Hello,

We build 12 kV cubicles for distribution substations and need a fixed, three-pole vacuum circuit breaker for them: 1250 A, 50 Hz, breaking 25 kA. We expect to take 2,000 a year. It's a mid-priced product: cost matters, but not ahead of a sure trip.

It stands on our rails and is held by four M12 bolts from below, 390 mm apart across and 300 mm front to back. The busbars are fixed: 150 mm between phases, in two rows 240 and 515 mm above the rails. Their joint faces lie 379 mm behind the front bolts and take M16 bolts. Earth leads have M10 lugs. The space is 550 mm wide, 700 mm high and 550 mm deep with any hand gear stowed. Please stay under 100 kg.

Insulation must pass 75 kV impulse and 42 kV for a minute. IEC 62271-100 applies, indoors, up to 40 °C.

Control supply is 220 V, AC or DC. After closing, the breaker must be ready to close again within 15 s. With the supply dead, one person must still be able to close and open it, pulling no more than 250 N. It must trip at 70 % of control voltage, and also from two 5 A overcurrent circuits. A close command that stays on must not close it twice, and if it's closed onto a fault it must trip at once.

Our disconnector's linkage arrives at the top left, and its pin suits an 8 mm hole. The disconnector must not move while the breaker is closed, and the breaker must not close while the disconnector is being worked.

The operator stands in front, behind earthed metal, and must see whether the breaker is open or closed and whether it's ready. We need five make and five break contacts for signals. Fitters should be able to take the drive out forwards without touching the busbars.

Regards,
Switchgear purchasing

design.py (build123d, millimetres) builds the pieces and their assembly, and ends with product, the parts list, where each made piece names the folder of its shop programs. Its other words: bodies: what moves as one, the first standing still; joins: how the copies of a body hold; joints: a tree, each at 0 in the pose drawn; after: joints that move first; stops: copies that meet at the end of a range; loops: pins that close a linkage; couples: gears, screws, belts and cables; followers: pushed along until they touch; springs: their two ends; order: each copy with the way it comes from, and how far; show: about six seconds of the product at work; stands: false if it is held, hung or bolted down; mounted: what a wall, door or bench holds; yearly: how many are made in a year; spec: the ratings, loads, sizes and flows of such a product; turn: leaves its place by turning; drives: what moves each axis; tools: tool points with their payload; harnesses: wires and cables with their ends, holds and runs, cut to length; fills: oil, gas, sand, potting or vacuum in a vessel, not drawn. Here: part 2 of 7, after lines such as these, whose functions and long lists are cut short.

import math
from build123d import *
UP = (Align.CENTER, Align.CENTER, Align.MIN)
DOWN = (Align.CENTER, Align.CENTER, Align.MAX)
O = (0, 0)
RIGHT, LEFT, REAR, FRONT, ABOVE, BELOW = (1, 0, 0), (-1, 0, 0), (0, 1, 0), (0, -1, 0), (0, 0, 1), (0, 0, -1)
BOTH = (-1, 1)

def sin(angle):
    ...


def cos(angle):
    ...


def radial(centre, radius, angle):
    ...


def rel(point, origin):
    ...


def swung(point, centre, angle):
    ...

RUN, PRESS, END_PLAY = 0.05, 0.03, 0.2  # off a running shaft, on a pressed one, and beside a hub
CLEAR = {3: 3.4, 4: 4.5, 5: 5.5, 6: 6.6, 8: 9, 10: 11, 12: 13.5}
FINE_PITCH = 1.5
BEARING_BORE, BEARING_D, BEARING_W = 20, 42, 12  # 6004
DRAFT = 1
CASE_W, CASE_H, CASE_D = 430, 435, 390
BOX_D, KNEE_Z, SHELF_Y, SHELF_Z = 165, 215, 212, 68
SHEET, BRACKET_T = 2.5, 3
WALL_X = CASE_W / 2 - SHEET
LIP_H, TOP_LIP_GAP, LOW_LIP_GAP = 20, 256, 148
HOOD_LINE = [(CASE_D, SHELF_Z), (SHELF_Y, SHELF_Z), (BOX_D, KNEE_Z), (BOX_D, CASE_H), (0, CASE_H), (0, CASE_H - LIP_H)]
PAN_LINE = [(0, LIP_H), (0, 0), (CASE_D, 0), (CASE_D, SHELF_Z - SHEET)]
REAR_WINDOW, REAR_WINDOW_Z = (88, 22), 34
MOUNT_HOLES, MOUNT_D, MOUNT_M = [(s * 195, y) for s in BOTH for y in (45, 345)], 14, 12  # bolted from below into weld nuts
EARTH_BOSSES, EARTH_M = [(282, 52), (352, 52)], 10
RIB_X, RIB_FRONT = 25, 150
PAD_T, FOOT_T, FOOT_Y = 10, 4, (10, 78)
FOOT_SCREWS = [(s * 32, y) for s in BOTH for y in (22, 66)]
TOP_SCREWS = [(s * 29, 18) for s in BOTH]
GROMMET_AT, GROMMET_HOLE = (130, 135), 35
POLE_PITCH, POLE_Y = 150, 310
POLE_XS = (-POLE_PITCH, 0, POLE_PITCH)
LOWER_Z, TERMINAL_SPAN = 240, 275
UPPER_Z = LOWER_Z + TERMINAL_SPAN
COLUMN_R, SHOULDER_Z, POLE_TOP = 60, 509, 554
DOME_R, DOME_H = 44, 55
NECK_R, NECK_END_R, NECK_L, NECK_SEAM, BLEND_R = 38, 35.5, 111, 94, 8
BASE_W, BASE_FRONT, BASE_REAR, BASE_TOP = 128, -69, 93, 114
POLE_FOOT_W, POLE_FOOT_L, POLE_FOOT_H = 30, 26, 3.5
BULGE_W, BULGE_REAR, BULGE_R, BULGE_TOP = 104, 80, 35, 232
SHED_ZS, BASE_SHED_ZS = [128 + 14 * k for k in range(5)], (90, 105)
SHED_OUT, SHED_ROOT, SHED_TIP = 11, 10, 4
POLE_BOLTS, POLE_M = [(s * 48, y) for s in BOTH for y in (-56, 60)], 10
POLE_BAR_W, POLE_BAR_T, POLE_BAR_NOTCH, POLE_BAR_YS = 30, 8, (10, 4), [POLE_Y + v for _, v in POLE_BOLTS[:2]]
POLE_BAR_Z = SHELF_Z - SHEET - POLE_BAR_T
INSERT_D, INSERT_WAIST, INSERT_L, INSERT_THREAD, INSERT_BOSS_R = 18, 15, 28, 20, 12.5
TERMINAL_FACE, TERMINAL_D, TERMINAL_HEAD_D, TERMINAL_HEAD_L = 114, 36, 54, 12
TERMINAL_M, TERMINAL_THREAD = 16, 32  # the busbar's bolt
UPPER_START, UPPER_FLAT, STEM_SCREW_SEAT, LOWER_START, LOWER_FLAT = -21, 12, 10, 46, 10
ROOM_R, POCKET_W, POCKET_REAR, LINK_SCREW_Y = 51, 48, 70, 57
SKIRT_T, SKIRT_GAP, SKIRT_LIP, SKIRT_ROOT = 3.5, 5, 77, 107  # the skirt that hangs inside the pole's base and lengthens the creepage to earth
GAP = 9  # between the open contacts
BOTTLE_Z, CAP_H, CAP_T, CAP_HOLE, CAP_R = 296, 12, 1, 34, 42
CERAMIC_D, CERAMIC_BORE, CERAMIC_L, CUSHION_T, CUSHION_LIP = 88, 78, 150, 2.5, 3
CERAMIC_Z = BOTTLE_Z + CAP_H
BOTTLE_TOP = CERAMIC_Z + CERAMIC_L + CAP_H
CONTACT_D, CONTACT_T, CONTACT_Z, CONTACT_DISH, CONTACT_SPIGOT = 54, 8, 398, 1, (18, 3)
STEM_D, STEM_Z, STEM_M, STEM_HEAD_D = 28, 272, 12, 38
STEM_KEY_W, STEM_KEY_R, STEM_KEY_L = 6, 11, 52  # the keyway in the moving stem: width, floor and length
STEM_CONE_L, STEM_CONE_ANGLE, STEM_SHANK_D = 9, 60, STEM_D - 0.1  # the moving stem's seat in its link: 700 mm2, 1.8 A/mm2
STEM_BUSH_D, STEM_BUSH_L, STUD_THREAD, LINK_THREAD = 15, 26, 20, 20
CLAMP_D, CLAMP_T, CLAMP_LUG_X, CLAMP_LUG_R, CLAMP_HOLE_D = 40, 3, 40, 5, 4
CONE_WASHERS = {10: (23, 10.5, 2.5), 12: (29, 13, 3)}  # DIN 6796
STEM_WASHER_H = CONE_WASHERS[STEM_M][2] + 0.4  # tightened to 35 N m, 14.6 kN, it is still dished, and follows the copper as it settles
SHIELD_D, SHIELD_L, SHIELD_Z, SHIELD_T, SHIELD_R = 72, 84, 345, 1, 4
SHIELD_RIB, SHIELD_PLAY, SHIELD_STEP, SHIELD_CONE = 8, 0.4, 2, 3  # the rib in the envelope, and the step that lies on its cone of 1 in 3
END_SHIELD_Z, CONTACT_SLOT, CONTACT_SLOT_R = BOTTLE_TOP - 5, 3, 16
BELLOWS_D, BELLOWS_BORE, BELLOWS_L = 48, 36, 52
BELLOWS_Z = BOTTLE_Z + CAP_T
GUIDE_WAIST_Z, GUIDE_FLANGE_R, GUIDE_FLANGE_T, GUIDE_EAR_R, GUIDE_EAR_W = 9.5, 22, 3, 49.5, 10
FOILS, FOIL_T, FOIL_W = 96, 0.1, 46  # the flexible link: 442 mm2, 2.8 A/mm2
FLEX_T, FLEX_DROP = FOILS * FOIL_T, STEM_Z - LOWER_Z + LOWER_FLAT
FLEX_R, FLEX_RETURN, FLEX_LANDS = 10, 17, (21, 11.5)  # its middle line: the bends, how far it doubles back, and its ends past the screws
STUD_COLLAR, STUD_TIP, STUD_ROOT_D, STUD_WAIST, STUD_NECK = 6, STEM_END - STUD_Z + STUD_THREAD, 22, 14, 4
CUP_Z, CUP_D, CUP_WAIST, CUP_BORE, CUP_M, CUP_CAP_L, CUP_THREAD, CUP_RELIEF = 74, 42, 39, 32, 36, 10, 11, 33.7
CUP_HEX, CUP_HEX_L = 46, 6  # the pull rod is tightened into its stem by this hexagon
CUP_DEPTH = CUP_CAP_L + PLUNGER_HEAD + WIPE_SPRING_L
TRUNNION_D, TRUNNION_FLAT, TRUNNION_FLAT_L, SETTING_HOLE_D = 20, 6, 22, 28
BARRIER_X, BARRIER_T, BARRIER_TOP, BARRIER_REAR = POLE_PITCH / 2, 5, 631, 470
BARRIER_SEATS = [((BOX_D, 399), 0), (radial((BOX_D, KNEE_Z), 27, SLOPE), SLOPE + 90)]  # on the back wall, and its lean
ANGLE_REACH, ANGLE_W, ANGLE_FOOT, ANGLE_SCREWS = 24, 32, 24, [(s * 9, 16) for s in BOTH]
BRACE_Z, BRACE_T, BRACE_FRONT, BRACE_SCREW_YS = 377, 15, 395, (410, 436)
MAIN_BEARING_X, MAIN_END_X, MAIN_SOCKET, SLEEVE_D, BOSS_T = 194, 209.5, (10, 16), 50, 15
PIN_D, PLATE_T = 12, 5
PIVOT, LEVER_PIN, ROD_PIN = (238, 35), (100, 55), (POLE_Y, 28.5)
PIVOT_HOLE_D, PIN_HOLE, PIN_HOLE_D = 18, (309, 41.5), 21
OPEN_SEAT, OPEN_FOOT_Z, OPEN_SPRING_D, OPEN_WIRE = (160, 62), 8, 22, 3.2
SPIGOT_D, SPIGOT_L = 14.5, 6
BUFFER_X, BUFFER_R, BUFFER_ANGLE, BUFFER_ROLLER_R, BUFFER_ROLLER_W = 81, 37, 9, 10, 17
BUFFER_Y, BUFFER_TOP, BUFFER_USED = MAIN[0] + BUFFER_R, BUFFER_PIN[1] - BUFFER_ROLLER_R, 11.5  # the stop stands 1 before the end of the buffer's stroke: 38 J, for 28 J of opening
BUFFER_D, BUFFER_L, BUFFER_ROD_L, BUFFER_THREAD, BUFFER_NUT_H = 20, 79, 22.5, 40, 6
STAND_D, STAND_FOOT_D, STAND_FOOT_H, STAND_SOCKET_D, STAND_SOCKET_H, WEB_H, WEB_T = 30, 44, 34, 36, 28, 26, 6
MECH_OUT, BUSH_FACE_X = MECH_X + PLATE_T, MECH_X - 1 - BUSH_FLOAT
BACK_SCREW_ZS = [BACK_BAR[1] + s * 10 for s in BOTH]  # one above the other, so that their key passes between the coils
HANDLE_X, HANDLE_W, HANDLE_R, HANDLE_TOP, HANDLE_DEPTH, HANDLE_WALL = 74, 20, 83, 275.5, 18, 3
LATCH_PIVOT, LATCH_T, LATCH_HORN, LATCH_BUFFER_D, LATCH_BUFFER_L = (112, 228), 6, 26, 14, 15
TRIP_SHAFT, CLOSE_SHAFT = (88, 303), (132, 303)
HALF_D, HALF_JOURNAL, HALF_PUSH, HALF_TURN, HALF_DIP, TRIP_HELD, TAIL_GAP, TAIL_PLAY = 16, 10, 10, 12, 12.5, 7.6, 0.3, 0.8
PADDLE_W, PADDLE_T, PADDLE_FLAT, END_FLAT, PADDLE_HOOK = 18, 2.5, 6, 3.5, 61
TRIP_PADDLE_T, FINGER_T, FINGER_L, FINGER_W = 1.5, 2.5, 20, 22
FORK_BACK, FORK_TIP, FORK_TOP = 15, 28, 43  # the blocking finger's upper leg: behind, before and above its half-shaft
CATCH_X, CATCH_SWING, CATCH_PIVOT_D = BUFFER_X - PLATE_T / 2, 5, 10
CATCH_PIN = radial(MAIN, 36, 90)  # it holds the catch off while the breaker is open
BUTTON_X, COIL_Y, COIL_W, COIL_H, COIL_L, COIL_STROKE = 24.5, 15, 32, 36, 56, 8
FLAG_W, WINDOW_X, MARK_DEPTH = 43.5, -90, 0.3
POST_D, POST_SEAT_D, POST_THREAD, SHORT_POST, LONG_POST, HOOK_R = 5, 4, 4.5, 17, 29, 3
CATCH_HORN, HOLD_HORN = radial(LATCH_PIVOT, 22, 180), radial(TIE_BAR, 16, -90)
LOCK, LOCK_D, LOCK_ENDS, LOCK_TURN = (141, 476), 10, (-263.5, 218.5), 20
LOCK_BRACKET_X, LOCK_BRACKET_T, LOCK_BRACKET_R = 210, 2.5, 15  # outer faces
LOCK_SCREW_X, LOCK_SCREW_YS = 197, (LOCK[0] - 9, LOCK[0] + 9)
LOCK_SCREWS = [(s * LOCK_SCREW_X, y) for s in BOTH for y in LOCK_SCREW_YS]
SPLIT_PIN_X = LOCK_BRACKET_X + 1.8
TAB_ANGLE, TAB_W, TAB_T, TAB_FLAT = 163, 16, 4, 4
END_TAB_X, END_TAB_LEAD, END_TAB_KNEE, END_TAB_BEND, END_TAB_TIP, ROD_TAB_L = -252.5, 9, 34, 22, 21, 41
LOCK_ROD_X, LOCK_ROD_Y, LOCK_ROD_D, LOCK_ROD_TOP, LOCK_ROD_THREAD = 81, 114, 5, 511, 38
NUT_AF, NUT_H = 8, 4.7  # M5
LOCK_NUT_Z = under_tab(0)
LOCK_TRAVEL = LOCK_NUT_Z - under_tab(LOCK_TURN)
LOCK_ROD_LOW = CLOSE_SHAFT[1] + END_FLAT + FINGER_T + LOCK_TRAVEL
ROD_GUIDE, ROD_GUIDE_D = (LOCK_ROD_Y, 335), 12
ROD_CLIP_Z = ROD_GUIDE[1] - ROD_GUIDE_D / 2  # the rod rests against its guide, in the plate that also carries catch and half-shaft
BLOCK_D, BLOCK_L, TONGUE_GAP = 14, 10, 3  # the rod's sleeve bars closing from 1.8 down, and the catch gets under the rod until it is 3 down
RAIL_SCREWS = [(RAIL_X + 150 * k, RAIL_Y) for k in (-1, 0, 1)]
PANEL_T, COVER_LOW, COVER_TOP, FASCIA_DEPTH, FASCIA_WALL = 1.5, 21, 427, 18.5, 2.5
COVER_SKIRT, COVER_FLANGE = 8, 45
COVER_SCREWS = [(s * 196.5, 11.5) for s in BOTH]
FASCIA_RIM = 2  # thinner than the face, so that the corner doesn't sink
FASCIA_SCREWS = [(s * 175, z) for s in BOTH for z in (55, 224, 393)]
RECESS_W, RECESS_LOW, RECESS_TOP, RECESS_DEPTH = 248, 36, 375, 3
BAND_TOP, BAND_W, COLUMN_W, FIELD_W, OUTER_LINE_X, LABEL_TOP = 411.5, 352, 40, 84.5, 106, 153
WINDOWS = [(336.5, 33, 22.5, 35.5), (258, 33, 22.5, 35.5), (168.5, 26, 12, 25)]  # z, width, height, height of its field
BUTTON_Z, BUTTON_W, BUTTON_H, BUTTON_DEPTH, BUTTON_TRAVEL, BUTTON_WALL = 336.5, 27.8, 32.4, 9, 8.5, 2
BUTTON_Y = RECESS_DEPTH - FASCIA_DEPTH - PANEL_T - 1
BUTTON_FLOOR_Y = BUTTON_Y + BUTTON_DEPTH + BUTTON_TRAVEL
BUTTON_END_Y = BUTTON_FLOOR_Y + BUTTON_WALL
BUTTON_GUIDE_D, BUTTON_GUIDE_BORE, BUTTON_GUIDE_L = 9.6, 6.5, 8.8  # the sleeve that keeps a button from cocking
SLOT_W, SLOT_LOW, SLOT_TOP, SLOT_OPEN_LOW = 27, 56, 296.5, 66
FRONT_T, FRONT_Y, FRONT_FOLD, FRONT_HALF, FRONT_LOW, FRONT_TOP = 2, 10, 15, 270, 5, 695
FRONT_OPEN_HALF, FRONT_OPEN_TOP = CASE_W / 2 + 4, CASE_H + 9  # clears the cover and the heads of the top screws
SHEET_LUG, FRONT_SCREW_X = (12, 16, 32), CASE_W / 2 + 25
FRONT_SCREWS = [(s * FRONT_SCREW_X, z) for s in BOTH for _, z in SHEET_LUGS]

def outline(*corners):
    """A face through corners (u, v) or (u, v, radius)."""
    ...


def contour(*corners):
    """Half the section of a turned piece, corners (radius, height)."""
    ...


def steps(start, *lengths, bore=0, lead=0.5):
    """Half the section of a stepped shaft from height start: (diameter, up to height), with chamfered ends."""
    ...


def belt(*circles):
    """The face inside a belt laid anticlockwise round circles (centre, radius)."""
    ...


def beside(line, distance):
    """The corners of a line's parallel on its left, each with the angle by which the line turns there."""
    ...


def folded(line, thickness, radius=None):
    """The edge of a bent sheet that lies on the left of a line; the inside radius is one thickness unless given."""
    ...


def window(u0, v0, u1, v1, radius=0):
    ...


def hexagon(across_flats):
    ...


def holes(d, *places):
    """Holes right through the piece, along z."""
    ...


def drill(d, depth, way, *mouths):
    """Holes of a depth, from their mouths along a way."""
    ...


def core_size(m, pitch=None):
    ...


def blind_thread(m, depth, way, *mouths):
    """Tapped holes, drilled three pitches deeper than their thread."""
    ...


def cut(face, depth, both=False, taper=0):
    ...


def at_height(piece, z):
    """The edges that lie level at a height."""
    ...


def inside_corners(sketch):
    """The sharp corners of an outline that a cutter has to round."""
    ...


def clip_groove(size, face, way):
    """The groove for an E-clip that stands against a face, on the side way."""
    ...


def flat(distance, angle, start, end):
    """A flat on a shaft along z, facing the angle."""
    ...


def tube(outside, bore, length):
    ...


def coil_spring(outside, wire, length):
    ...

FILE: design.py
def make_floor_pan():
    with BuildPart() as pan:
        extrude(Plane.YZ * folded(PAN_LINE, SHEET), CASE_W / 2, both=True)
        cut(window(-LOW_LIP_GAP / 2, -1, LOW_LIP_GAP / 2, 2 * SHEET), LIP_H)  # way in for the mechanism
        wide, high = REAR_WINDOW
        for x in POLE_XS:
            cut(Plane.XZ.offset(-CASE_D) * window(x - wide / 2, REAR_WINDOW_Z - high / 2, x + wide / 2, REAR_WINDOW_Z + high / 2, 2), SHEET)
        holes(MOUNT_D, *MOUNT_HOLES)
        holes(19, *((x + u, POLE_Y + v) for x in POLE_XS for u, v in POLE_BOLTS))  # the pole screws pass
        holes(SETTING_HOLE_D, *((x, POLE_Y) for x in POLE_XS))  # for the sockets that set the contacts' wipe
        holes(STAND_SOCKET_D, (BUFFER_X, BUFFER_Y))
        drill(CLEAR[5], SHEET, REAR, *((x, 0, z) for x, z in COVER_SCREWS))
    return pan.part


def angle_place(side, seat, lean):
    """Where a barrier's angle stands: its x points away from the wall, its z away from the barrier."""
    return Plane(origin=(side * (BARRIER_X + BARRIER_T / 2), *seat), x_dir=(0, cos(lean), sin(lean)), z_dir=(side, 0, 0)).location


ANGLE_PLACES = [angle_place(side, seat, lean) for side in BOTH for seat, lean in BARRIER_SEATS]
ANGLE_SCREW_PLACES = [place * Pos(BRACKET_T, u, v) * Rot(0, 90, 0) for place in ANGLE_PLACES for u, v in ANGLE_SCREWS]


def make_hood():
    with BuildPart() as hood:
        extrude(Plane.YZ * folded(HOOD_LINE, SHEET), CASE_W / 2, both=True)
        cut(Pos(0, 0, CASE_H - LIP_H) * window(-TOP_LIP_GAP / 2, -1, TOP_LIP_GAP / 2, 2 * SHEET), LIP_H)
        holes(60, *((x, POLE_Y) for x in POLE_XS))  # pull rods
        holes(CLEAR[POLE_M], *((x + u, POLE_Y + v) for x in POLE_XS for u, v in POLE_BOLTS))
        holes(CLEAR[8], *TOP_SCREWS)
        holes(CLEAR[5], *RAIL_SCREWS, *LOCK_SCREWS)
        holes(LOCK_ROD_D + 0.5, (LOCK_ROD_X, LOCK_ROD_Y))
        holes(GROMMET_HOLE, GROMMET_AT)
        with BuildSketch(Plane.XZ.offset(-BOX_D)):
            with Locations(*((x, 375) for x in POLE_XS)):
                SlotOverall(18, 11, rotation=90)
        extrude(amount=SHEET, mode=Mode.SUBTRACT)
        drill(CLEAR[10], SHEET, FRONT, *((0, BOX_D, z) for z in BACK_SCREW_ZS))
        with Locations(*ANGLE_SCREW_PLACES):
            Cylinder(CLEAR[5] / 2, 3 * SHEET, align=DOWN, mode=Mode.SUBTRACT)
    return hood.part


def make_rib():
    top, rear = SHELF_Z - SHEET, CASE_D - SHEET
    with BuildPart() as rib:
        extrude(outline((RIB_FRONT, SHEET), (rear - 6, SHEET), (rear, SHEET + 6), (rear, top), (RIB_FRONT + 45, top, 5), (RIB_FRONT, 20, 5)), SHEET)
        holes(PIN_D, PIVOT)
        holes(PIN_HOLE_D, PIN_HOLE)
        holes(30, *((y, SHELF_Z / 2) for y in (200, 355)))
        notch = POLE_BAR_W / 2 + 0.3
        cut([window(y - notch, POLE_BAR_Z, end, top) for y, end in zip(POLE_BAR_YS, (POLE_BAR_YS[0] + notch, rear))], SHEET)
    return rib.part


def make_pole_bar():
    """It lies under a row of pole screws, and leads a short circuit's pull on the poles into the ribs"""
    with BuildPart() as bar:
        with BuildSketch():
            Rectangle(2 * WALL_X, POLE_BAR_W)
            with GridLocations(2 * WALL_X, POLE_BAR_W, 2, 2):  # its corners clear the earth bosses
                Rectangle(*(2 * side for side in POLE_BAR_NOTCH), mode=Mode.SUBTRACT)
        extrude(amount=POLE_BAR_T)
        holes(CLEAR[POLE_M], *((x + u, 0) for x in POLE_XS for u, _ in POLE_BOLTS[::2]))
    return bar.part


def make_buffer_web():
    """It leads the buffer's blow from its stand into the ribs on both sides"""
    with BuildPart() as web:
        extrude(window(RIB_X + SHEET, 0, POLE_PITCH - RIB_X - SHEET, WEB_H), WEB_T)
    return web.part


def make_bearing_boss(bore=SLEEVE_D):
    with BuildPart() as boss:
        Cylinder(33, BOSS_T, align=UP)
        holes(bore, O)
        cut(window(-40, -BEARING_BORE / 2 - 1, 0, BEARING_BORE / 2 + 1), BOSS_T)  # the journal comes in from the front
    return boss.part


def make_floor_pad():
    with BuildPart() as pad:
        extrude(window(-45, FOOT_Y[0], 45, FOOT_Y[1], 4), PAD_T)
        holes(8, *FOOT_SCREWS)
    return pad.part


def make_earth_boss():
    with BuildPart() as boss:
        revolve(steps(-10, (13.9, 0), (18, 3), bore=EARTH_M))
    return boss.part


def make_spring_seat():
    high = OPEN_FOOT_Z - SHEET
    with BuildPart() as seat:
        revolve(steps(0, (30, high), (SPIGOT_D, high + SPIGOT_L), lead=1))
    return seat.part


def make_buffer_stand():
    """Its top is the open stop. The buffer is set and locked from below, with sockets in its foot."""
    high = BUFFER_TOP - SHEET
    with BuildPart() as stand:
        revolve(steps(0, (STAND_FOOT_D, STAND_FOOT_H), (STAND_D, high), bore=BUFFER_D))
        drill(BUFFER_D + 1, high - BUFFER_THREAD, ABOVE, (0, 0, 0))
        drill(STAND_SOCKET_D, STAND_SOCKET_H, ABOVE, (0, 0, 0))
    return stand.part


# ================================================================ barriers
def make_barrier():
    front = [point for point, _ in beside(HOOD_LINE, -4)]
    with BuildPart() as barrier:
        extrude(outline((SHELF_Y + 4.5, SHELF_Z), (410, SHELF_Z), (BARRIER_REAR, 180, 10), (BARRIER_REAR, 561, 10), (372, BARRIER_TOP, 10),
                        (267, BARRIER_TOP, 10), (front[2][0], 530, 10), front[2]), BARRIER_T)
        holes(CLEAR[6], *(radial(seat, ANGLE_REACH, lean) for seat, lean in BARRIER_SEATS), *((y, BRACE_Z) for y in BRACE_SCREW_YS))
    return barrier.part


def make_barrier_angle():
    half = ANGLE_W / 2
    with BuildPart() as angle:
        extrude(Plane.XZ * folded([(0, ANGLE_FOOT), O, (ANGLE_REACH + half - 2, 0)], BRACKET_T), half, both=True)
        extrude(outline((0, -half), (ANGLE_REACH + half - 2, -half, half - 2), (ANGLE_REACH + half - 2, half, half - 2), (0, half)), ANGLE_FOOT, mode=Mode.INTERSECT)
        holes(6, (ANGLE_REACH, 0))
        drill(CLEAR[5], BRACKET_T, RIGHT, *((0, u, v) for u, v in ANGLE_SCREWS))
    return angle.part


def make_barrier_brace():
    half = BARRIER_X - BARRIER_T / 2
    with BuildPart() as brace:
        extrude(window(-half, BRACE_FRONT, half, BARRIER_REAR), BRACE_T / 2, both=True)
        for s in BOTH:
            blind_thread(6, 17, (-s, 0, 0), *((s * half, y, 0) for y in BRACE_SCREW_YS))
    return brace.part


# ================================================================ front cover, built on (x, z) with its own z toward the operator
def make_cover_panel():
    """Its top flange lies on the case, and hangs on the heads of the two top screws."""
    half, side = CASE_W / 2 + PANEL_T + 0.5, CASE_W / 2 - 3
    with BuildPart() as panel:
        extrude(Plane.XZ.offset(-COVER_LOW) * folded([(half, -COVER_SKIRT), (half, PANEL_T), (-half, PANEL_T), (-half, -COVER_SKIRT)], PANEL_T), COVER_LOW - BAND_TOP)
        extrude(Plane.YZ * folded([(1, 0), (CASE_H, 0), (CASE_H, -COVER_FLANGE)], PANEL_T), side, both=True)
        fillet(panel.edges().filter_by(Axis.Y).group_by(Axis.Z)[0], 4)
        fillet(panel.edges().filter_by(Axis.Z).group_by(Axis.Y)[0], 1)
        cut(window(-160, 45, 160, 400, 10), PANEL_T)
        drill(PAN_HEADS[8][0] + 0.6, PANEL_T, REAR, *((x, CASE_H, -y) for x, y in TOP_SCREWS))
        holes(CLEAR[5], *COVER_SCREWS)
        holes(4, *FASCIA_SCREWS)
    return panel.part


def make_fascia():
    half, wall, rim, face = CASE_W / 2, FASCIA_WALL, FASCIA_RIM, FASCIA_DEPTH
    sunk = face - RECESS_DEPTH
    floor, back = -BUTTON_FLOOR_Y - PANEL_T, -BUTTON_END_Y - PANEL_T
    slot_ends = (HANDLE_X, SLOT_LOW + SLOT_W / 2), (HANDLE_X, SLOT_TOP - SLOT_W / 2)

    def field(x, z, wide, high, level, radius=0):
        return Pos(x, z, level) * window(-wide / 2, -high / 2, wide / 2, high / 2, radius)

    def line(x0, z0, x1, z1, level):
        return Pos(0, 0, level) * window(x0 - 0.6, z0 - 0.6, x1 + 0.6, z1 + 0.6)

    with BuildPart() as fascia:
        extrude(window(-half, COVER_LOW, half, COVER_TOP, 1.5), face, taper=DRAFT)
        fillet(fascia.edges().group_by(Axis.Z)[-1], 0.8)
        cut(window(rim - half, COVER_LOW + rim, half - rim, COVER_TOP - rim, 1.5), face - wall, taper=DRAFT)
        with Locations(*FASCIA_SCREWS):
            Cone(3.3, 3.5, face - wall, align=UP)
        fillet(at_height(fascia, face - wall), 0.7)
        # the sunk middle field
        middle, high = (RECESS_LOW + RECESS_TOP) / 2, RECESS_TOP - RECESS_LOW
        extrude(field(0, middle, RECESS_W + 2 * wall, high + 2 * wall, face - wall), -RECESS_DEPTH, taper=DRAFT)
        cut(Plane.XZ.offset(-RECESS_LOW) * outline((-RECESS_W / 2 - 1, face), (1.5 - RECESS_W / 2, sunk), (RECESS_W / 2 - 1.5, sunk), (RECESS_W / 2 + 1, face)), -high)
        # the lever's trough, with a finger hollow at each end
        extrude(Pos(0, 0, sunk - wall) * belt(*((end, SLOT_W / 2 + 2) for end in slot_ends)), wall - sunk, taper=DRAFT)
        cut(Pos(0, 0, sunk) * belt(*((end, SLOT_W / 2) for end in slot_ends)), 2 - sunk, taper=DRAFT)
        cut(window(HANDLE_X - SLOT_W / 2 + 0.5, SLOT_OPEN_LOW, HANDLE_X + SLOT_W / 2 - 0.5, HANDLE_TOP + 1, 1), 2)
        # the buttons' pockets
        for s in BOTH:
            extrude(field(s * BUTTON_X, BUTTON_Z, BUTTON_W + 4.7, BUTTON_H + 4.7, sunk - wall, 2), back - sunk + wall, taper=DRAFT)
            cut(field(s * BUTTON_X, BUTTON_Z, BUTTON_W + 0.6, BUTTON_H + 0.6, sunk, 1), floor - sunk, taper=DRAFT * 0.6)
            with Locations((s * BUTTON_X, BUTTON_Z, back)):
                Cone(BUTTON_GUIDE_D / 2, BUTTON_GUIDE_D / 2 - BUTTON_GUIDE_L * sin(DRAFT), BUTTON_GUIDE_L, align=UP)
                Cone(BUTTON_GUIDE_BORE / 2, BUTTON_GUIDE_BORE / 2 + BUTTON_GUIDE_L * sin(DRAFT * 0.6), BUTTON_GUIDE_L, align=UP, mode=Mode.SUBTRACT)
        for z, wide, high, _ in WINDOWS:
            cut(field(WINDOW_X, z, wide, high, sunk, 3), -wall, taper=10)
        # parting lines of the fields
        lines = [line(1 - half, BAND_TOP, half - 1, BAND_TOP, face), line(OUTER_LINE_X, RECESS_LOW + 0.4, OUTER_LINE_X, RECESS_TOP - 0.4, sunk)]
        for s in BOTH:
            ends = sorted((s * (RECESS_W / 2 + 2), s * (half - 1)))
            lines += [line(ends[0], z, ends[1], z, face) for z in (RECESS_LOW, RECESS_TOP)]
            lines += [line(s * BAND_W / 2, RECESS_TOP, s * BAND_W / 2, BAND_TOP, face)]
            lines += [line(x, RECESS_LOW + 0.4, x, RECESS_TOP - 0.4, sunk) for x in (WINDOW_X + s * COLUMN_W / 2, s * FIELD_W / 2)]
            lines += [line(WINDOW_X - COLUMN_W / 2, z + s * high / 2, WINDOW_X + COLUMN_W / 2, z + s * high / 2, sunk) for z, _, _, high in WINDOWS]
            lines += [line(-FIELD_W / 2, BUTTON_Z + s * WINDOWS[0][3] / 2, FIELD_W / 2, BUTTON_Z + s * WINDOWS[0][3] / 2, sunk)]
        for face_line in lines:
            cut(face_line, -0.5, taper=45)
        cut(Pos(0, 0, sunk) * window(-FIELD_W / 2, RECESS_LOW, FIELD_W / 2, LABEL_TOP), -0.3)  # seat of the rating label
        with Locations(*FASCIA_SCREWS):
            Cone(1.45, 1.3, face - wall, align=UP, mode=Mode.SUBTRACT)
    return fascia.part


def make_button():
    """The face lies on z = 0, the stem points to -z."""
    ribs, pitch, skirt, stem = 11, 1.4, 1.3, BUTTON_END_Y - BUTTON_Y
    with BuildPart() as button:
        extrude(Pos(0, 0, -BUTTON_DEPTH) * window(-BUTTON_W / 2, -BUTTON_H / 2, BUTTON_W / 2, BUTTON_H / 2, 1), BUTTON_DEPTH, taper=DRAFT * 0.6)
        chamfer(button.edges().group_by(Axis.Z)[-1], 0.5)
        cut(Pos(0, 0, -BUTTON_DEPTH) * window(skirt - BUTTON_W / 2, skirt - BUTTON_H / 2, BUTTON_W / 2 - skirt, BUTTON_H / 2 - skirt, 1), BUTTON_DEPTH - BUTTON_WALL, taper=DRAFT)
        fillet(at_height(button, -BUTTON_WALL), 0.5)
        cut([window(1 - BUTTON_W / 2, 5 - k * pitch, BUTTON_W / 2 - 1, 5.6 - k * pitch) for k in range(ribs)], -0.3)
        with Locations((0, 0, -stem)):
            Cone(3.1, 3.28, stem - BUTTON_WALL, align=UP)
            Cone(1.45, 1.3, stem - BUTTON_WALL, align=UP, mode=Mode.SUBTRACT)
    return button.part


def make_button_spring():
    return coil_spring(11.7, 0.7, BUTTON_FLOOR_Y - BUTTON_Y - BUTTON_WALL)


# ================================================================ front sheet
def make_front_sheet():
    """It keeps hands off the high voltage above and beside the case. Its folds stiffen it, and its slots allow for the welded case's width."""
    back, fold, half = Plane.XZ.offset(-FRONT_Y - FRONT_T), FRONT_Y + FRONT_FOLD, FRONT_OPEN_HALF
    with BuildPart() as sheet:
        extrude(Pos(0, 0, FRONT_LOW) * folded([(-FRONT_HALF, fold), (-FRONT_HALF, FRONT_Y), (FRONT_HALF, FRONT_Y), (FRONT_HALF, fold)], FRONT_T), FRONT_TOP - FRONT_LOW)
        cut(back * outline((-half, FRONT_LOW - 1), (half, FRONT_LOW - 1), (half, FRONT_OPEN_TOP, 3), (-half, FRONT_OPEN_TOP, 3)), FRONT_T)
        cut([back * belt(((x - 1.5, z), CLEAR[5] / 2), ((x + 1.5, z), CLEAR[5] / 2)) for x, z in FRONT_SCREWS], FRONT_T)
    return sheet.part


def make_sheet_lug():
    """It stands out from the case's side, and takes a screw of the front sheet."""
    deep, high, reach = SHEET_LUG
    with BuildPart() as lug:
        extrude(window(-deep / 2, -high / 2, deep / 2, high / 2), reach)
        drill(5, deep, RIGHT, (-deep / 2, 0, FRONT_SCREW_X - CASE_W / 2))
    return lug.part


# ================================================================ interlock
def make_interlock_shaft():
    """The tab's flat faces +x; the lever's leads it a little."""
    with BuildPart() as shaft:
        revolve(steps(LOCK_ENDS[0], (LOCK_D, LOCK_ENDS[1]), lead=0.8))
        for x, angle in ((END_TAB_X, -END_TAB_LEAD), (LOCK_ROD_X, 0)):
            flat(TAB_FLAT, angle, x - TAB_W / 2 - 0.1, x + TAB_W / 2 + 0.1)
            drill(4, LOCK_D, (*radial(O, -1, angle), 0), (*radial(O, LOCK_D / 2, angle), x))
        drill(3.2, LOCK_D, LEFT, *((LOCK_D / 2, 0, s * SPLIT_PIN_X) for s in BOTH))
    return shaft.part


def make_interlock_bracket():
    """Its outer face lies on x = 0, its foot on z = 0 toward -x."""
    high, half, foot = LOCK[1] - CASE_H, 17, 20
    with BuildPart() as bracket:
        extrude(Plane.XZ * folded([(-foot, 0), O, (0, high + LOCK_BRACKET_R)], LOCK_BRACKET_T), half, both=True)
        top = high + LOCK_BRACKET_R
        extrude(Plane.YZ * outline((-half, 0), (half, 0), (half, 12), (LOCK_BRACKET_R - 0.5, top, 14), (0.5 - LOCK_BRACKET_R, top, 14), (-half, 12)), -foot, mode=Mode.INTERSECT)
        drill(LOCK_D + 0.2, LOCK_BRACKET_T, LEFT, (0, 0, high))
        holes(CLEAR[5], *((LOCK_SCREW_X - LOCK_BRACKET_X, y - LOCK[0]) for y in LOCK_SCREW_YS))
    return bracket.part


def make_interlock_lever():
    knee = (END_TAB_KNEE, 0)
    tip = Pos(knee) * Rot(0, END_TAB_BEND, 0)
    with BuildPart() as lever:
        extrude(Plane.XZ * folded([(-6, 0), knee, radial(knee, END_TAB_TIP, -END_TAB_BEND)], TAB_T, 2 * TAB_T), TAB_W / 2, both=True)
        ends = lever.faces().sort_by(Axis.X)
        fillet([edge for end in (ends[0], ends[-1]) for edge in end.edges().filter_by(Axis.Y, reverse=True)], 2)
        holes(CLEAR[4], O)
        holes(8, tip * Pos(END_TAB_TIP - 8, 0))  # for the disconnector's linkage
    return lever.part


def make_interlock_tab():
    with BuildPart() as tab:
        extrude(window(-6, -TAB_W / 2, ROD_TAB_L, TAB_W / 2, 2), TAB_T)
        holes(CLEAR[4], O)
        cut(belt(((25.5, 0), 2.8), ((31, 0), 2.8)), TAB_T)
    return tab.part


def make_interlock_rod():
    with BuildPart() as rod:
        revolve(steps(0, (LOCK_ROD_D, LOCK_ROD_TOP - LOCK_ROD_LOW), lead=0.8))
        clip_groove(4, ROD_CLIP_Z - LOCK_ROD_LOW, -1)
    return rod.part


def make_interlock_spring():
    return coil_spring(8, 0.9, LOCK_NUT_Z - 2 * NUT_H - CASE_H)


def make_rod_guide():
    reach = LOCK_ROD_X - MECH_OUT
    with BuildPart() as guide:
        revolve(steps(-PLATE_T, (8 + PRESS, 0), (ROD_GUIDE_D, reach + 7)))
        drill(LOCK_ROD_D + 0.3, ROD_GUIDE_D, REAR, (0, -ROD_GUIDE_D / 2, reach))
    return guide.part


def make_blocking_finger():
    """Its lower leg lies under the catch's tongue. The fork on its upper leg rises against the interlock rod's sleeve as soon as the rod has left its rest;
    further down the sleeve enters the fork's eye"""
    high, rod = FORK_TOP - END_FLAT, CLOSE_SHAFT[0] - LOCK_ROD_Y
    with BuildPart() as finger:
        extrude(Plane.XZ * folded([(FORK_TIP, high), (-FORK_BACK, high), (-FORK_BACK, 0), (FINGER_L, 0)], FINGER_T), FINGER_W / 2, both=True)
        fillet(finger.edges().filter_by(Axis.Z).filter_by_position(Axis.X, FINGER_L - 1, FORK_TIP + 1), 2)
        holes(CLEAR[4], O)
        drill(CAP_HEADS[4][0] + 1, FINGER_T, BELOW, (0, 0, high))  # its screw goes in here
        drill(BLOCK_D + 1, FINGER_T, BELOW, (rod, 0, high))
        cut(Pos(0, 0, high) * belt(*(((u, 0), LOCK_ROD_D / 2 + 0.75) for u in (rod, FORK_TIP + 1))), -FINGER_T)
    return finger.part


def make_blocking_sleeve():
    """It is set with a feeler over the fork while the close button is held in"""
    with BuildPart() as sleeve:
        add(roller(BLOCK_D, LOCK_ROD_D + 0.1, BLOCK_L))
        drill(4, BLOCK_D / 2, LEFT, (BLOCK_D / 2, 0, 0))
    return sleeve.part

def make_closing_catch():
    """About its pivot, as the open breaker holds it off. Once the main shaft has left its stop, the tongue lies between blocking finger and interlock rod,
    so that the breaker can't be closed again and the disconnector can't be worked; the horn then rests on the rod's guide"""
    def applied(y, z):
        return swung(rel((y, z), LATCH_PIVOT), O, CATCH_SWING)

    arm_r, under, over = 5, LOCK_ROD_LOW - LOCK_TRAVEL + TAIL_GAP, LOCK_ROD_LOW - TONGUE_GAP
    front, rear, tip = LOCK_ROD_Y - 12.5, LOCK_ROD_Y - 3, LOCK_ROD_Y + 4
    horn_y, toe = LOCK_ROD_Y - ROD_GUIDE_D / 2 - HOOK_R, rel(radial(CATCH_PIN, PIN_D / 2 + arm_r, 0), LATCH_PIVOT)
    knee = (toe[0], -28)
    with BuildPart() as catch:
        with BuildSketch():
            add(outline((-9, 0), (9, 0), (*applied(rear, under), 0.5), (*applied(tip, under), 1), (*applied(tip, over), 1), (*applied(front, over), 1)))
            add(belt((applied(horn_y, under), HOOK_R), (applied(horn_y, ROD_GUIDE[1]), HOOK_R)))
            add([belt((O, 12), (knee, arm_r)), belt((knee, arm_r), (toe, arm_r)), belt((O, 8), (rel(CATCH_HORN, LATCH_PIVOT), HOOK_R + 1))])
        extrude(amount=PLATE_T)
        holes(CATCH_PIVOT_D, O)
        holes(2, rel(CATCH_HORN, LATCH_PIVOT))
    return catch.part


# ================================================================ poles
def cap_line():
    """The outside of an end cap, from its hole to its rim. The rim is brazed edge-on to the ceramic, and yields as the joint cools."""
    return [(CAP_HOLE / 2, 0), (30, 0), (CAP_R, 5), (CAP_R, CAP_H)]


def terminal_blank(start, flat_end, *flats):
    """A terminal's bar along y, with flats at heights above or below its axis."""
    with BuildPart() as bar:
        revolve(Rot(-90, 0, 0) * contour((0, start), (TERMINAL_D / 2, start, 4), (TERMINAL_D / 2, TERMINAL_FACE - TERMINAL_HEAD_L, 2), (TERMINAL_HEAD_D / 2, TERMINAL_FACE - TERMINAL_HEAD_L, 2),
                                         (TERMINAL_HEAD_D / 2, TERMINAL_FACE, 1.5), (0, TERMINAL_FACE)), Axis.Y)
        for z in flats:
            cut(Pos(0, 0, z) * window(-TERMINAL_D, start - 1, TERMINAL_D, flat_end), math.copysign(TERMINAL_D, z))
    return bar.part


def upper_blank():
    return terminal_blank(UPPER_START, STEM_HEAD_D / 2 + 2, -UPPER_FLAT, STEM_SCREW_SEAT)


def upper_insert():
    """The upper terminal with the stem screw's washer and head, as the resin finds it."""
    (washer_d, _, washer_t), head, top = CONE_WASHERS[STEM_M], CAP_HEADS[STEM_M][0] / 2, STEM_WASHER_H + STEM_M
    with BuildPart() as insert:
        add(upper_blank())
        revolve(Pos(0, 0, STEM_SCREW_SEAT) * contour(O, (washer_d / 2, 0), (washer_d / 2, washer_t), (head, STEM_WASHER_H), (head, top), (0, top)))
    return insert.part


def lower_blank():
    return terminal_blank(LOWER_START, POCKET_REAR + 1, -LOWER_FLAT)


def insert_blank():
    """Its waist holds it in the resin; both lands are knurled against turning."""
    r, waist = INSERT_D / 2, INSERT_WAIST / 2
    with BuildPart() as blank:
        revolve(contour(O, (r, 0), (r, 10), (waist, 10), (waist, 16), (r, 16), (r, INSERT_L, 4), (0, INSERT_L)))
    return blank.part


def bottle_outside():
    """The interrupter in its cushion, from the cushion's lower edge up to the terminal."""
    r, top = CERAMIC_D / 2 + CUSHION_T, CERAMIC_Z + CERAMIC_L + CUSHION_LIP
    cap = [(u, BOTTLE_TOP - v, 3 * CAP_T) for u, v in cap_line()[-2:0:-1]]
    return [(r, CERAMIC_Z - CUSHION_LIP), (r, top), (CAP_R, top), *cap, (STEM_HEAD_D / 2, BOTTLE_TOP), (STEM_HEAD_D / 2, UPPER_Z - UPPER_FLAT), (0, UPPER_Z - UPPER_FLAT)]


def bottle_blank():
    outside = bottle_outside()
    with BuildPart() as blank:
        revolve(contour((0, outside[0][1]), *outside))
    return blank.part


def pole_core():
    """The steel that forms the pole's inside, and leaves downward. Its flat seals on the lower terminal's nose and runs on to the top, so that none of it lies behind the copper."""
    def grow(top):
        return (top - SHELF_Z) * sin(DRAFT / 2)

    def pocket(rear, margin, radius=2):
        half = POCKET_W / 2 + margin
        return outline((-half, 0), (half, 0), (half, rear + margin, radius), (-half, rear + margin, radius))

    def mouth(margin):
        with BuildSketch() as plan:
            Circle(ROOM_R + margin)
            add(pocket(POCKET_REAR, grow(seat) + margin, 2 + margin))
            fillet(inside_corners(plan), 12 - margin)
        return Pos(0, 0, SHELF_Z) * plan.face()

    (top_r, top), seat, nose = bottle_outside()[0], LOWER_Z - LOWER_FLAT, LOWER_Z + TERMINAL_D / 2
    with BuildPart() as core:
        extrude(mouth(SKIRT_T + SKIRT_GAP), SKIRT_ROOT - SHELF_Z, taper=DRAFT / 2)  # the groove behind the skirt
        cut(Pos(0, 0, SKIRT_LIP - SHELF_Z) * mouth(SKIRT_T), SKIRT_ROOT - SKIRT_LIP, taper=-DRAFT / 2)
        fillet(at_height(core, SKIRT_ROOT), 2)
        revolve(contour((0, SHELF_Z), (ROOM_R, SHELF_Z), (top_r, top), (0, top)))
        for rear, roof in ((POCKET_REAR, seat), (LOWER_START, BOTTLE_Z - 6)):  # room for the flexible link
            loft([Pos(0, 0, SHELF_Z) * pocket(rear, grow(roof)), Pos(0, 0, roof) * pocket(rear, 0)], ruled=True)
        cut(Plane.YZ * outline((LOWER_START, seat), (POCKET_REAR, seat), (POCKET_REAR, top), (LOWER_START - (top - nose) * sin(DRAFT / 2), top), (LOWER_START, nose)), ROOM_R, both=True)
        loft([Pos(0, 0, z) * window(-GUIDE_EAR_R - g, -GUIDE_EAR_W / 2 - g, GUIDE_EAR_R + g, GUIDE_EAR_W / 2 + g, 1)  # two keyways for the guide bush's ears
              for z, g in ((SHELF_Z, grow(BOTTLE_Z)), (BOTTLE_Z, 0))], ruled=True)
    return core.part


def make_pole_body():
    """About the pole's axis, at its heights above the floor."""
    def shed(wide, wall, radius, z):
        """A tapered rib on the rear wall, whose round ends run out into the sides."""
        root, apart = radius - SHED_OUT, wide / 2 - radius
        half = contour((0, -SHED_ROOT / 2), (root, -SHED_ROOT / 2), (radius, -SHED_TIP / 2, SHED_TIP / 2), (radius, SHED_TIP / 2, SHED_TIP / 2), (root, SHED_ROOT / 2), (0, SHED_ROOT / 2))
        with BuildPart() as rib:
            extrude(Pos(0, wall - root, z) * Rot(0, 0, 90) * half, apart, both=True)
            for s in BOTH:
                revolve(Pos(s * apart, wall - root, z) * Rot(0, 0, 90) * half, Axis((s * apart, wall - root, z), (0, 0, -s)), 135)
        return rib.part

    def block(face, high, radius):
        with BuildPart() as piece:
            extrude(face, high)
            fillet(piece.edges().group_by(Axis.Z)[-1], radius)
        return piece.part

    with BuildPart() as gate_pad:
        extrude(Plane.YZ * outline((-45, BASE_TOP - 10), (-45, 197), (BASE_FRONT + 3, 160, 20), (BASE_FRONT + 3, BASE_TOP - 10)), 12, both=True)
        fillet(gate_pad.edges().filter_by(Axis.X, reverse=True).filter_by_position(Axis.Y, BASE_FRONT, -46).filter_by_position(Axis.Z, BASE_TOP, POLE_TOP), 4)
    with BuildPart() as body:
        with BuildSketch(Plane.XZ) as profile:  # column, shoulder and dome
            with Locations((0, POLE_TOP - DOME_H)):
                Ellipse(DOME_R, DOME_H)
            add(window(-DOME_R - 1, SHELF_Z, 0, POLE_TOP + 1), mode=Mode.SUBTRACT)
            add(outline((0, SHELF_Z), (COLUMN_R, SHELF_Z), (COLUMN_R, SHOULDER_Z - 4, 11), (DOME_R - 4, SHOULDER_Z + 2), (0, SHOULDER_Z + 2)))
            fillet(profile.vertices().sort_by_distance((DOME_R, SHOULDER_Z, 0))[0], 10)
        revolve()
        neck = contour(O, (NECK_R, 0), (NECK_END_R + 0.5, NECK_SEAM), (NECK_END_R, NECK_SEAM), (NECK_END_R, NECK_L, 3), (0, NECK_L))
        for z in (LOWER_Z, UPPER_Z):  # the terminals' necks
            revolve(Pos(0, 0, z) * Rot(-90, 0, 0) * Rot(0, 0, 90) * neck, Axis((0, 0, z), REAR))
            fillet(body.edges(Select.NEW), BLEND_R)
        corners = [((s * (BULGE_R - BULGE_W / 2), BULGE_REAR - BULGE_R), BULGE_R) for s in BOTH]
        add(block(Pos(0, 0, SHELF_Z) * belt((O, COLUMN_R - 0.1), *corners), BULGE_TOP - SHELF_Z, BLEND_R))
        add(block(Pos(0, 0, SHELF_Z) * window(-BASE_W / 2, BASE_FRONT, BASE_W / 2, BASE_REAR, 10), BASE_TOP - SHELF_Z, 1.5))
        fillet(body.faces().filter_by(Plane.XY).filter_by_position(Axis.Z, BASE_TOP - 1, BASE_TOP + 1)[0].inner_wires()[0].edges(), 2.4)
        add(gate_pad.part)
        add([shed(BULGE_W + 3, BULGE_REAR, BULGE_R + 7, z) for z in SHED_ZS] + [shed(BASE_W - 1, BASE_REAR, 22, z) for z in BASE_SHED_ZS])
        with BuildSketch(Plane.XY.offset(SHELF_Z)):  # it stands on four feet, between which air gets in
            add(window(-BASE_W, BASE_FRONT - 1, BASE_W, BASE_REAR + 1))
            with Locations(*((s * BASE_W / 2, y) for s in BOTH for y in (BASE_FRONT, BASE_REAR))):
                Rectangle(2 * POLE_FOOT_W, 2 * POLE_FOOT_L, mode=Mode.SUBTRACT)
            add([belt(((x, y), INSERT_BOSS_R), ((x, BASE_REAR), INSERT_BOSS_R)) for x, y in POLE_BOLTS if y > 0], mode=Mode.SUBTRACT)
        extrude(amount=POLE_FOOT_H, mode=Mode.SUBTRACT)
        add([pole_core(), bottle_blank()], mode=Mode.SUBTRACT)
        add([Pos(0, 0, UPPER_Z) * upper_insert(), Pos(0, 0, LOWER_Z) * lower_blank()], mode=Mode.SUBTRACT)
        add([Pos(u, v, SHELF_Z) * insert_blank() for u, v in POLE_BOLTS], mode=Mode.SUBTRACT)
    return body.part


def make_upper_terminal():
    with BuildPart() as terminal:
        add(upper_blank())
        blind_thread(TERMINAL_M, TERMINAL_THREAD, FRONT, (0, TERMINAL_FACE, 0))
        holes(CLEAR[STEM_M], O)
    return terminal.part


def make_lower_terminal():
    with BuildPart() as terminal:
        add(lower_blank())
        blind_thread(TERMINAL_M, TERMINAL_THREAD, FRONT, (0, TERMINAL_FACE, 0))
        blind_thread(10, LINK_THREAD, ABOVE, (0, LINK_SCREW_Y, -LOWER_FLAT))
    return terminal.part


def make_pole_insert():
    with BuildPart() as insert:
        add(insert_blank())
        blind_thread(POLE_M, INSERT_THREAD, ABOVE, (0, 0, 0))
    return insert.part


def make_ceramic_envelope():
    outer, inner, rib = CERAMIC_D / 2, CERAMIC_BORE / 2, SHIELD_D / 2
    low, high = ((CERAMIC_L + s * SHIELD_RIB) / 2 for s in BOTH)
    with BuildPart() as envelope:
        revolve(contour((inner, 0), (outer, 0), (outer, CERAMIC_L), (inner, CERAMIC_L), (inner, high + 2), (rib, high), (rib, low), (inner, low - SHIELD_CONE * (inner - rib))))
    return envelope.part


def make_end_cap():
    with BuildPart() as cap:
        revolve(Plane.XZ * folded(cap_line(), CAP_T, 2 * CAP_T))
    return cap.part


def arc_shield_line():
    """Only its step is brazed, to the cone under the envelope's rib; the soft copper yields there, and stands free of the rib's bore."""
    r = SHIELD_D / 2 - SHIELD_PLAY
    step = SHIELD_Z + SHIELD_L - CERAMIC_Z - (CERAMIC_L - SHIELD_RIB) / 2 - SHIELD_CONE * SHIELD_PLAY
    return [(CONTACT_D / 2 + 1.5, 0), (r, 0), (r, step), (r + SHIELD_STEP, step + SHIELD_CONE * SHIELD_STEP), (r + SHIELD_STEP, SHIELD_L)]


def stem_shield_line():
    r = BELLOWS_D / 2 + SHIELD_R + SHIELD_T
    return [(STEM_D / 2 + 0.03, 0), (r, 0), (r, 17)]


def make_arc_shield():
    with BuildPart() as shield:
        revolve(Plane.XZ * folded(arc_shield_line(), SHIELD_T, SHIELD_R))
    return shield.part


def make_stem_shield():
    """One keeps the arc's vapour off the bellows, the other off the upper seam and the getter."""
    with BuildPart() as shield:
        revolve(Plane.XZ * folded(stem_shield_line(), SHIELD_T, SHIELD_R))
    return shield.part


def make_getter():
    return tube(52, 40, 0.5)


def make_bellows():
    return tube(BELLOWS_D, BELLOWS_BORE, BELLOWS_L)  # formed, ply 0.15, 58 free


def make_cushion():
    """Its lips cover both brazed seams."""
    with BuildPart() as cushion:
        add(Pos(0, 0, -CUSHION_LIP) * tube(CERAMIC_D + 2 * CUSHION_T, 2 * CAP_R, CERAMIC_L + 2 * CUSHION_LIP))
        drill(CERAMIC_D, CERAMIC_L, ABOVE, (0, 0, 0))
    return cushion.part


def contact_disc():
    """Its face lies on z = 0, and is dished so that the contacts meet on a ring."""
    r, floor = CONTACT_SPIGOT[0] / 2, CONTACT_T - CONTACT_SPIGOT[1]
    with BuildPart() as disc:
        revolve(contour((0, CONTACT_DISH), (r, CONTACT_DISH), (r + CONTACT_DISH, 0), (CONTACT_D / 2, 0, 2.5), (CONTACT_D / 2, CONTACT_T, 1), (r, CONTACT_T), (r, floor), (0, floor)))
    return disc.part


def contact_slots():
    """Four slanted slots drive the arc round the rim."""
    return [Rot(0, 0, 90 * k) * belt(*(((CONTACT_SLOT_R, v), CONTACT_SLOT / 2) for v in (0, CONTACT_D / 2))) for k in range(4)]


def make_contact():
    with BuildPart() as contact:
        add(contact_disc())
        cut(contact_slots(), CONTACT_T)
    return contact.part


def make_moving_contact():
    """The fixed contact's mirror image: their petals lie over each other, so that the current makes a loop through the arc."""
    return mirror(make_contact(), Plane.XZ)


def make_fixed_stem():
    """From the contact's back up to the upper terminal."""
    spigot_d, spigot_l = CONTACT_SPIGOT
    base = CONTACT_Z + CONTACT_T
    with BuildPart() as stem:
        revolve(steps(-spigot_l, (spigot_d - RUN, 0), (STEM_D, END_SHIELD_Z - base), (CAP_HOLE - RUN, BOTTLE_TOP - base), (STEM_HEAD_D, UPPER_Z - UPPER_FLAT - base), lead=0.3))
        drill(STEM_BUSH_D, STEM_BUSH_L, BELOW, (0, 0, UPPER_Z - UPPER_FLAT - base))
    return stem.part


def make_stem_bush():
    """Brazing leaves the stems soft, so their threads are cut in this bush, which is brazed in with the same heat."""
    with BuildPart() as bush:
        revolve(steps(0, (STEM_BUSH_D - RUN, STEM_BUSH_L), bore=STEM_M, lead=0.3))
    return bush.part


def stem_keyway():
    """Its floor, which runs out through the stem's cone."""
    r = STEM_KEY_W / 2
    return Plane.XZ.offset(STEM_KEY_R) * belt(((0, -STEM_CONE_L), r), ((0, STEM_KEY_L - r), r))


def stem_cone(length):
    """Half the section of the moving stem's seat, from the link's face down."""
    return contour(O, (STEM_SHANK_D / 2, 0), radial((STEM_SHANK_D / 2, 0), length / cos(STEM_CONE_ANGLE / 2), -90 - STEM_CONE_ANGLE / 2), (0, -length))


def make_moving_stem():
    spigot_d, spigot_l = CONTACT_SPIGOT
    collar, top = BELLOWS_Z + BELLOWS_L + SHIELD_T - STEM_Z, CONTACT_Z - GAP - CONTACT_T - STEM_Z
    with BuildPart() as stem:
        revolve(steps(0, (STEM_SHANK_D, collar), (STEM_D + 6, collar + 4), (STEM_D, top), (spigot_d - RUN, top + spigot_l), lead=0))
        chamfer(at_height(stem, top + spigot_l), 0.3)
        revolve(stem_cone(STEM_CONE_L))
        cut(stem_keyway(), STEM_D)
        drill(STEM_BUSH_D, STEM_BUSH_L, ABOVE, (0, 0, -STEM_CONE_L))
    return stem.part


def make_guide_bush():
    """Its bead snaps in behind the end cap. Its key runs in the stem and its ears lie in the pole's keyways, so that the stem can't turn in service and twist the bellows."""
    seat, behind, key = CAP_HOLE / 2, CAP_T + 0.05, STEM_KEY_W / 2 - RUN
    ear = [(GUIDE_FLANGE_R - 8, 14), (GUIDE_EAR_R - 6, GUIDE_EAR_W / 2 - RUN), (GUIDE_EAR_R - END_PLAY, GUIDE_EAR_W / 2 - RUN, 1)]
    with BuildPart() as bush:
        revolve(contour((0, -GUIDE_FLANGE_T), (GUIDE_FLANGE_R, -GUIDE_FLANGE_T), (GUIDE_FLANGE_R, -0.1), (seat, 0), (seat, behind), (seat + 0.4, behind + 0.02), (seat + 0.4, behind + 0.8),
                        (seat - 0.2, behind + 3.5), (seat - 0.6, 22, 0.5), (0, 22)))
        for turn in (0, 180):
            extrude(Pos(0, 0, -GUIDE_FLANGE_T) * Rot(0, 0, turn) * outline(*((u, -v, *radius) for u, v, *radius in ear), *ear[::-1]), GUIDE_FLANGE_T - 0.1, taper=DRAFT)
        with BuildSketch(Plane.XY.offset(GUIDE_WAIST_Z)) as bore:
            Circle(STEM_D / 2 + 0.05)
            add(window(-key, -STEM_D, key, -STEM_KEY_R - END_PLAY), mode=Mode.SUBTRACT)
            fillet(bore.vertices().filter_by_position(Axis.Y, -STEM_KEY_R - 1, -STEM_KEY_R), 0.4)
        extrude(amount=13, both=True, taper=-DRAFT * 0.6, mode=Mode.SUBTRACT)
    return bush.part


def make_flexible_link():
    """A pack of foils, press-welded at its ends only, about the middle of its upper hole. It doubles back in a Z, which gives the slack for the contact's stroke."""
    middle = [(-FLEX_LANDS[0], 0), ((LINK_SCREW_Y + FLEX_RETURN) / 2, 0), ((LINK_SCREW_Y - FLEX_RETURN) / 2, -FLEX_DROP), (LINK_SCREW_Y + FLEX_LANDS[1], -FLEX_DROP)]
    with BuildPart() as link:
        extrude(Plane.YZ * folded([point for point, _ in beside(middle, -FLEX_T / 2)], FLEX_T, FLEX_R - FLEX_T / 2), FOIL_W / 2, both=True)
        revolve(Pos(0, 0, FLEX_T / 2) * stem_cone(FLEX_T), mode=Mode.SUBTRACT)
        holes(CLEAR[10], (0, LINK_SCREW_Y))
    return link.part


def make_clamp_plate():
    """It presses the link onto the stem's cone. A fork holds it by both lugs while the pull rod is tightened, so that the torque reaches neither guide bush nor bellows."""
    lugs = [(s * CLAMP_LUG_X, 0) for s in BOTH]
    with BuildPart() as plate:
        for lug in lugs:
            extrude(belt((O, CLAMP_D / 2), (lug, CLAMP_LUG_R)), CLAMP_T)
        holes(CLEAR[STEM_M], O)
        holes(CLAMP_HOLE_D, *lugs)
    return plate.part


def stud_root():
    """The grooved end of the stud that the rod is cast round, from the collar down. The mould seals on its neck; its lands are knurled."""
    r, waist = STUD_ROOT_D / 2, STUD_WAIST / 2
    grooves = [corner for z in (-19, -30) for corner in ((r, z), (waist, z), (waist, z - 6), (r, z - 6))]
    return [(waist, -STUD_COLLAR), (waist, -14), (r, -14), *grooves, (r, -45, 6), (0, -45)]


def cup_outside():
    """The grooved and knurled end of the spring cup."""
    r, top = CUP_D / 2, CUP_DEPTH + 6
    grooves = [corner for z in (30, 46, 62) for corner in ((r, z), (CUP_WAIST / 2, z), (CUP_WAIST / 2, z + 6), (r, z + 6))]
    return [*grooves, (r, top, 6), (0, top)]


def make_rod_stud():
    with BuildPart() as stud:
        revolve(contour((0, STUD_TIP), (STEM_M / 2 - 1, STUD_TIP), (STEM_M / 2, STUD_TIP - 1), (STEM_M / 2, 0), (13, 0), (13, -STUD_COLLAR), *stud_root()))
    return stud.part


def make_spring_cup():
    core, run_out = core_size(CUP_M, FINE_PITCH) / 2, CUP_THREAD + 2 * FINE_PITCH
    with BuildPart() as cup:
        extrude(hexagon(CUP_HEX), CUP_HEX_L)
        holes(CUP_WAIST, O)
        revolve(contour((0, CUP_DEPTH), (CUP_BORE / 2, CUP_DEPTH), (CUP_BORE / 2, run_out), (core, run_out), (core, CUP_THREAD), (CUP_M / 2, CUP_THREAD), (CUP_M / 2, 0), (CUP_D / 2, 0), *cup_outside()))
    return cup.part
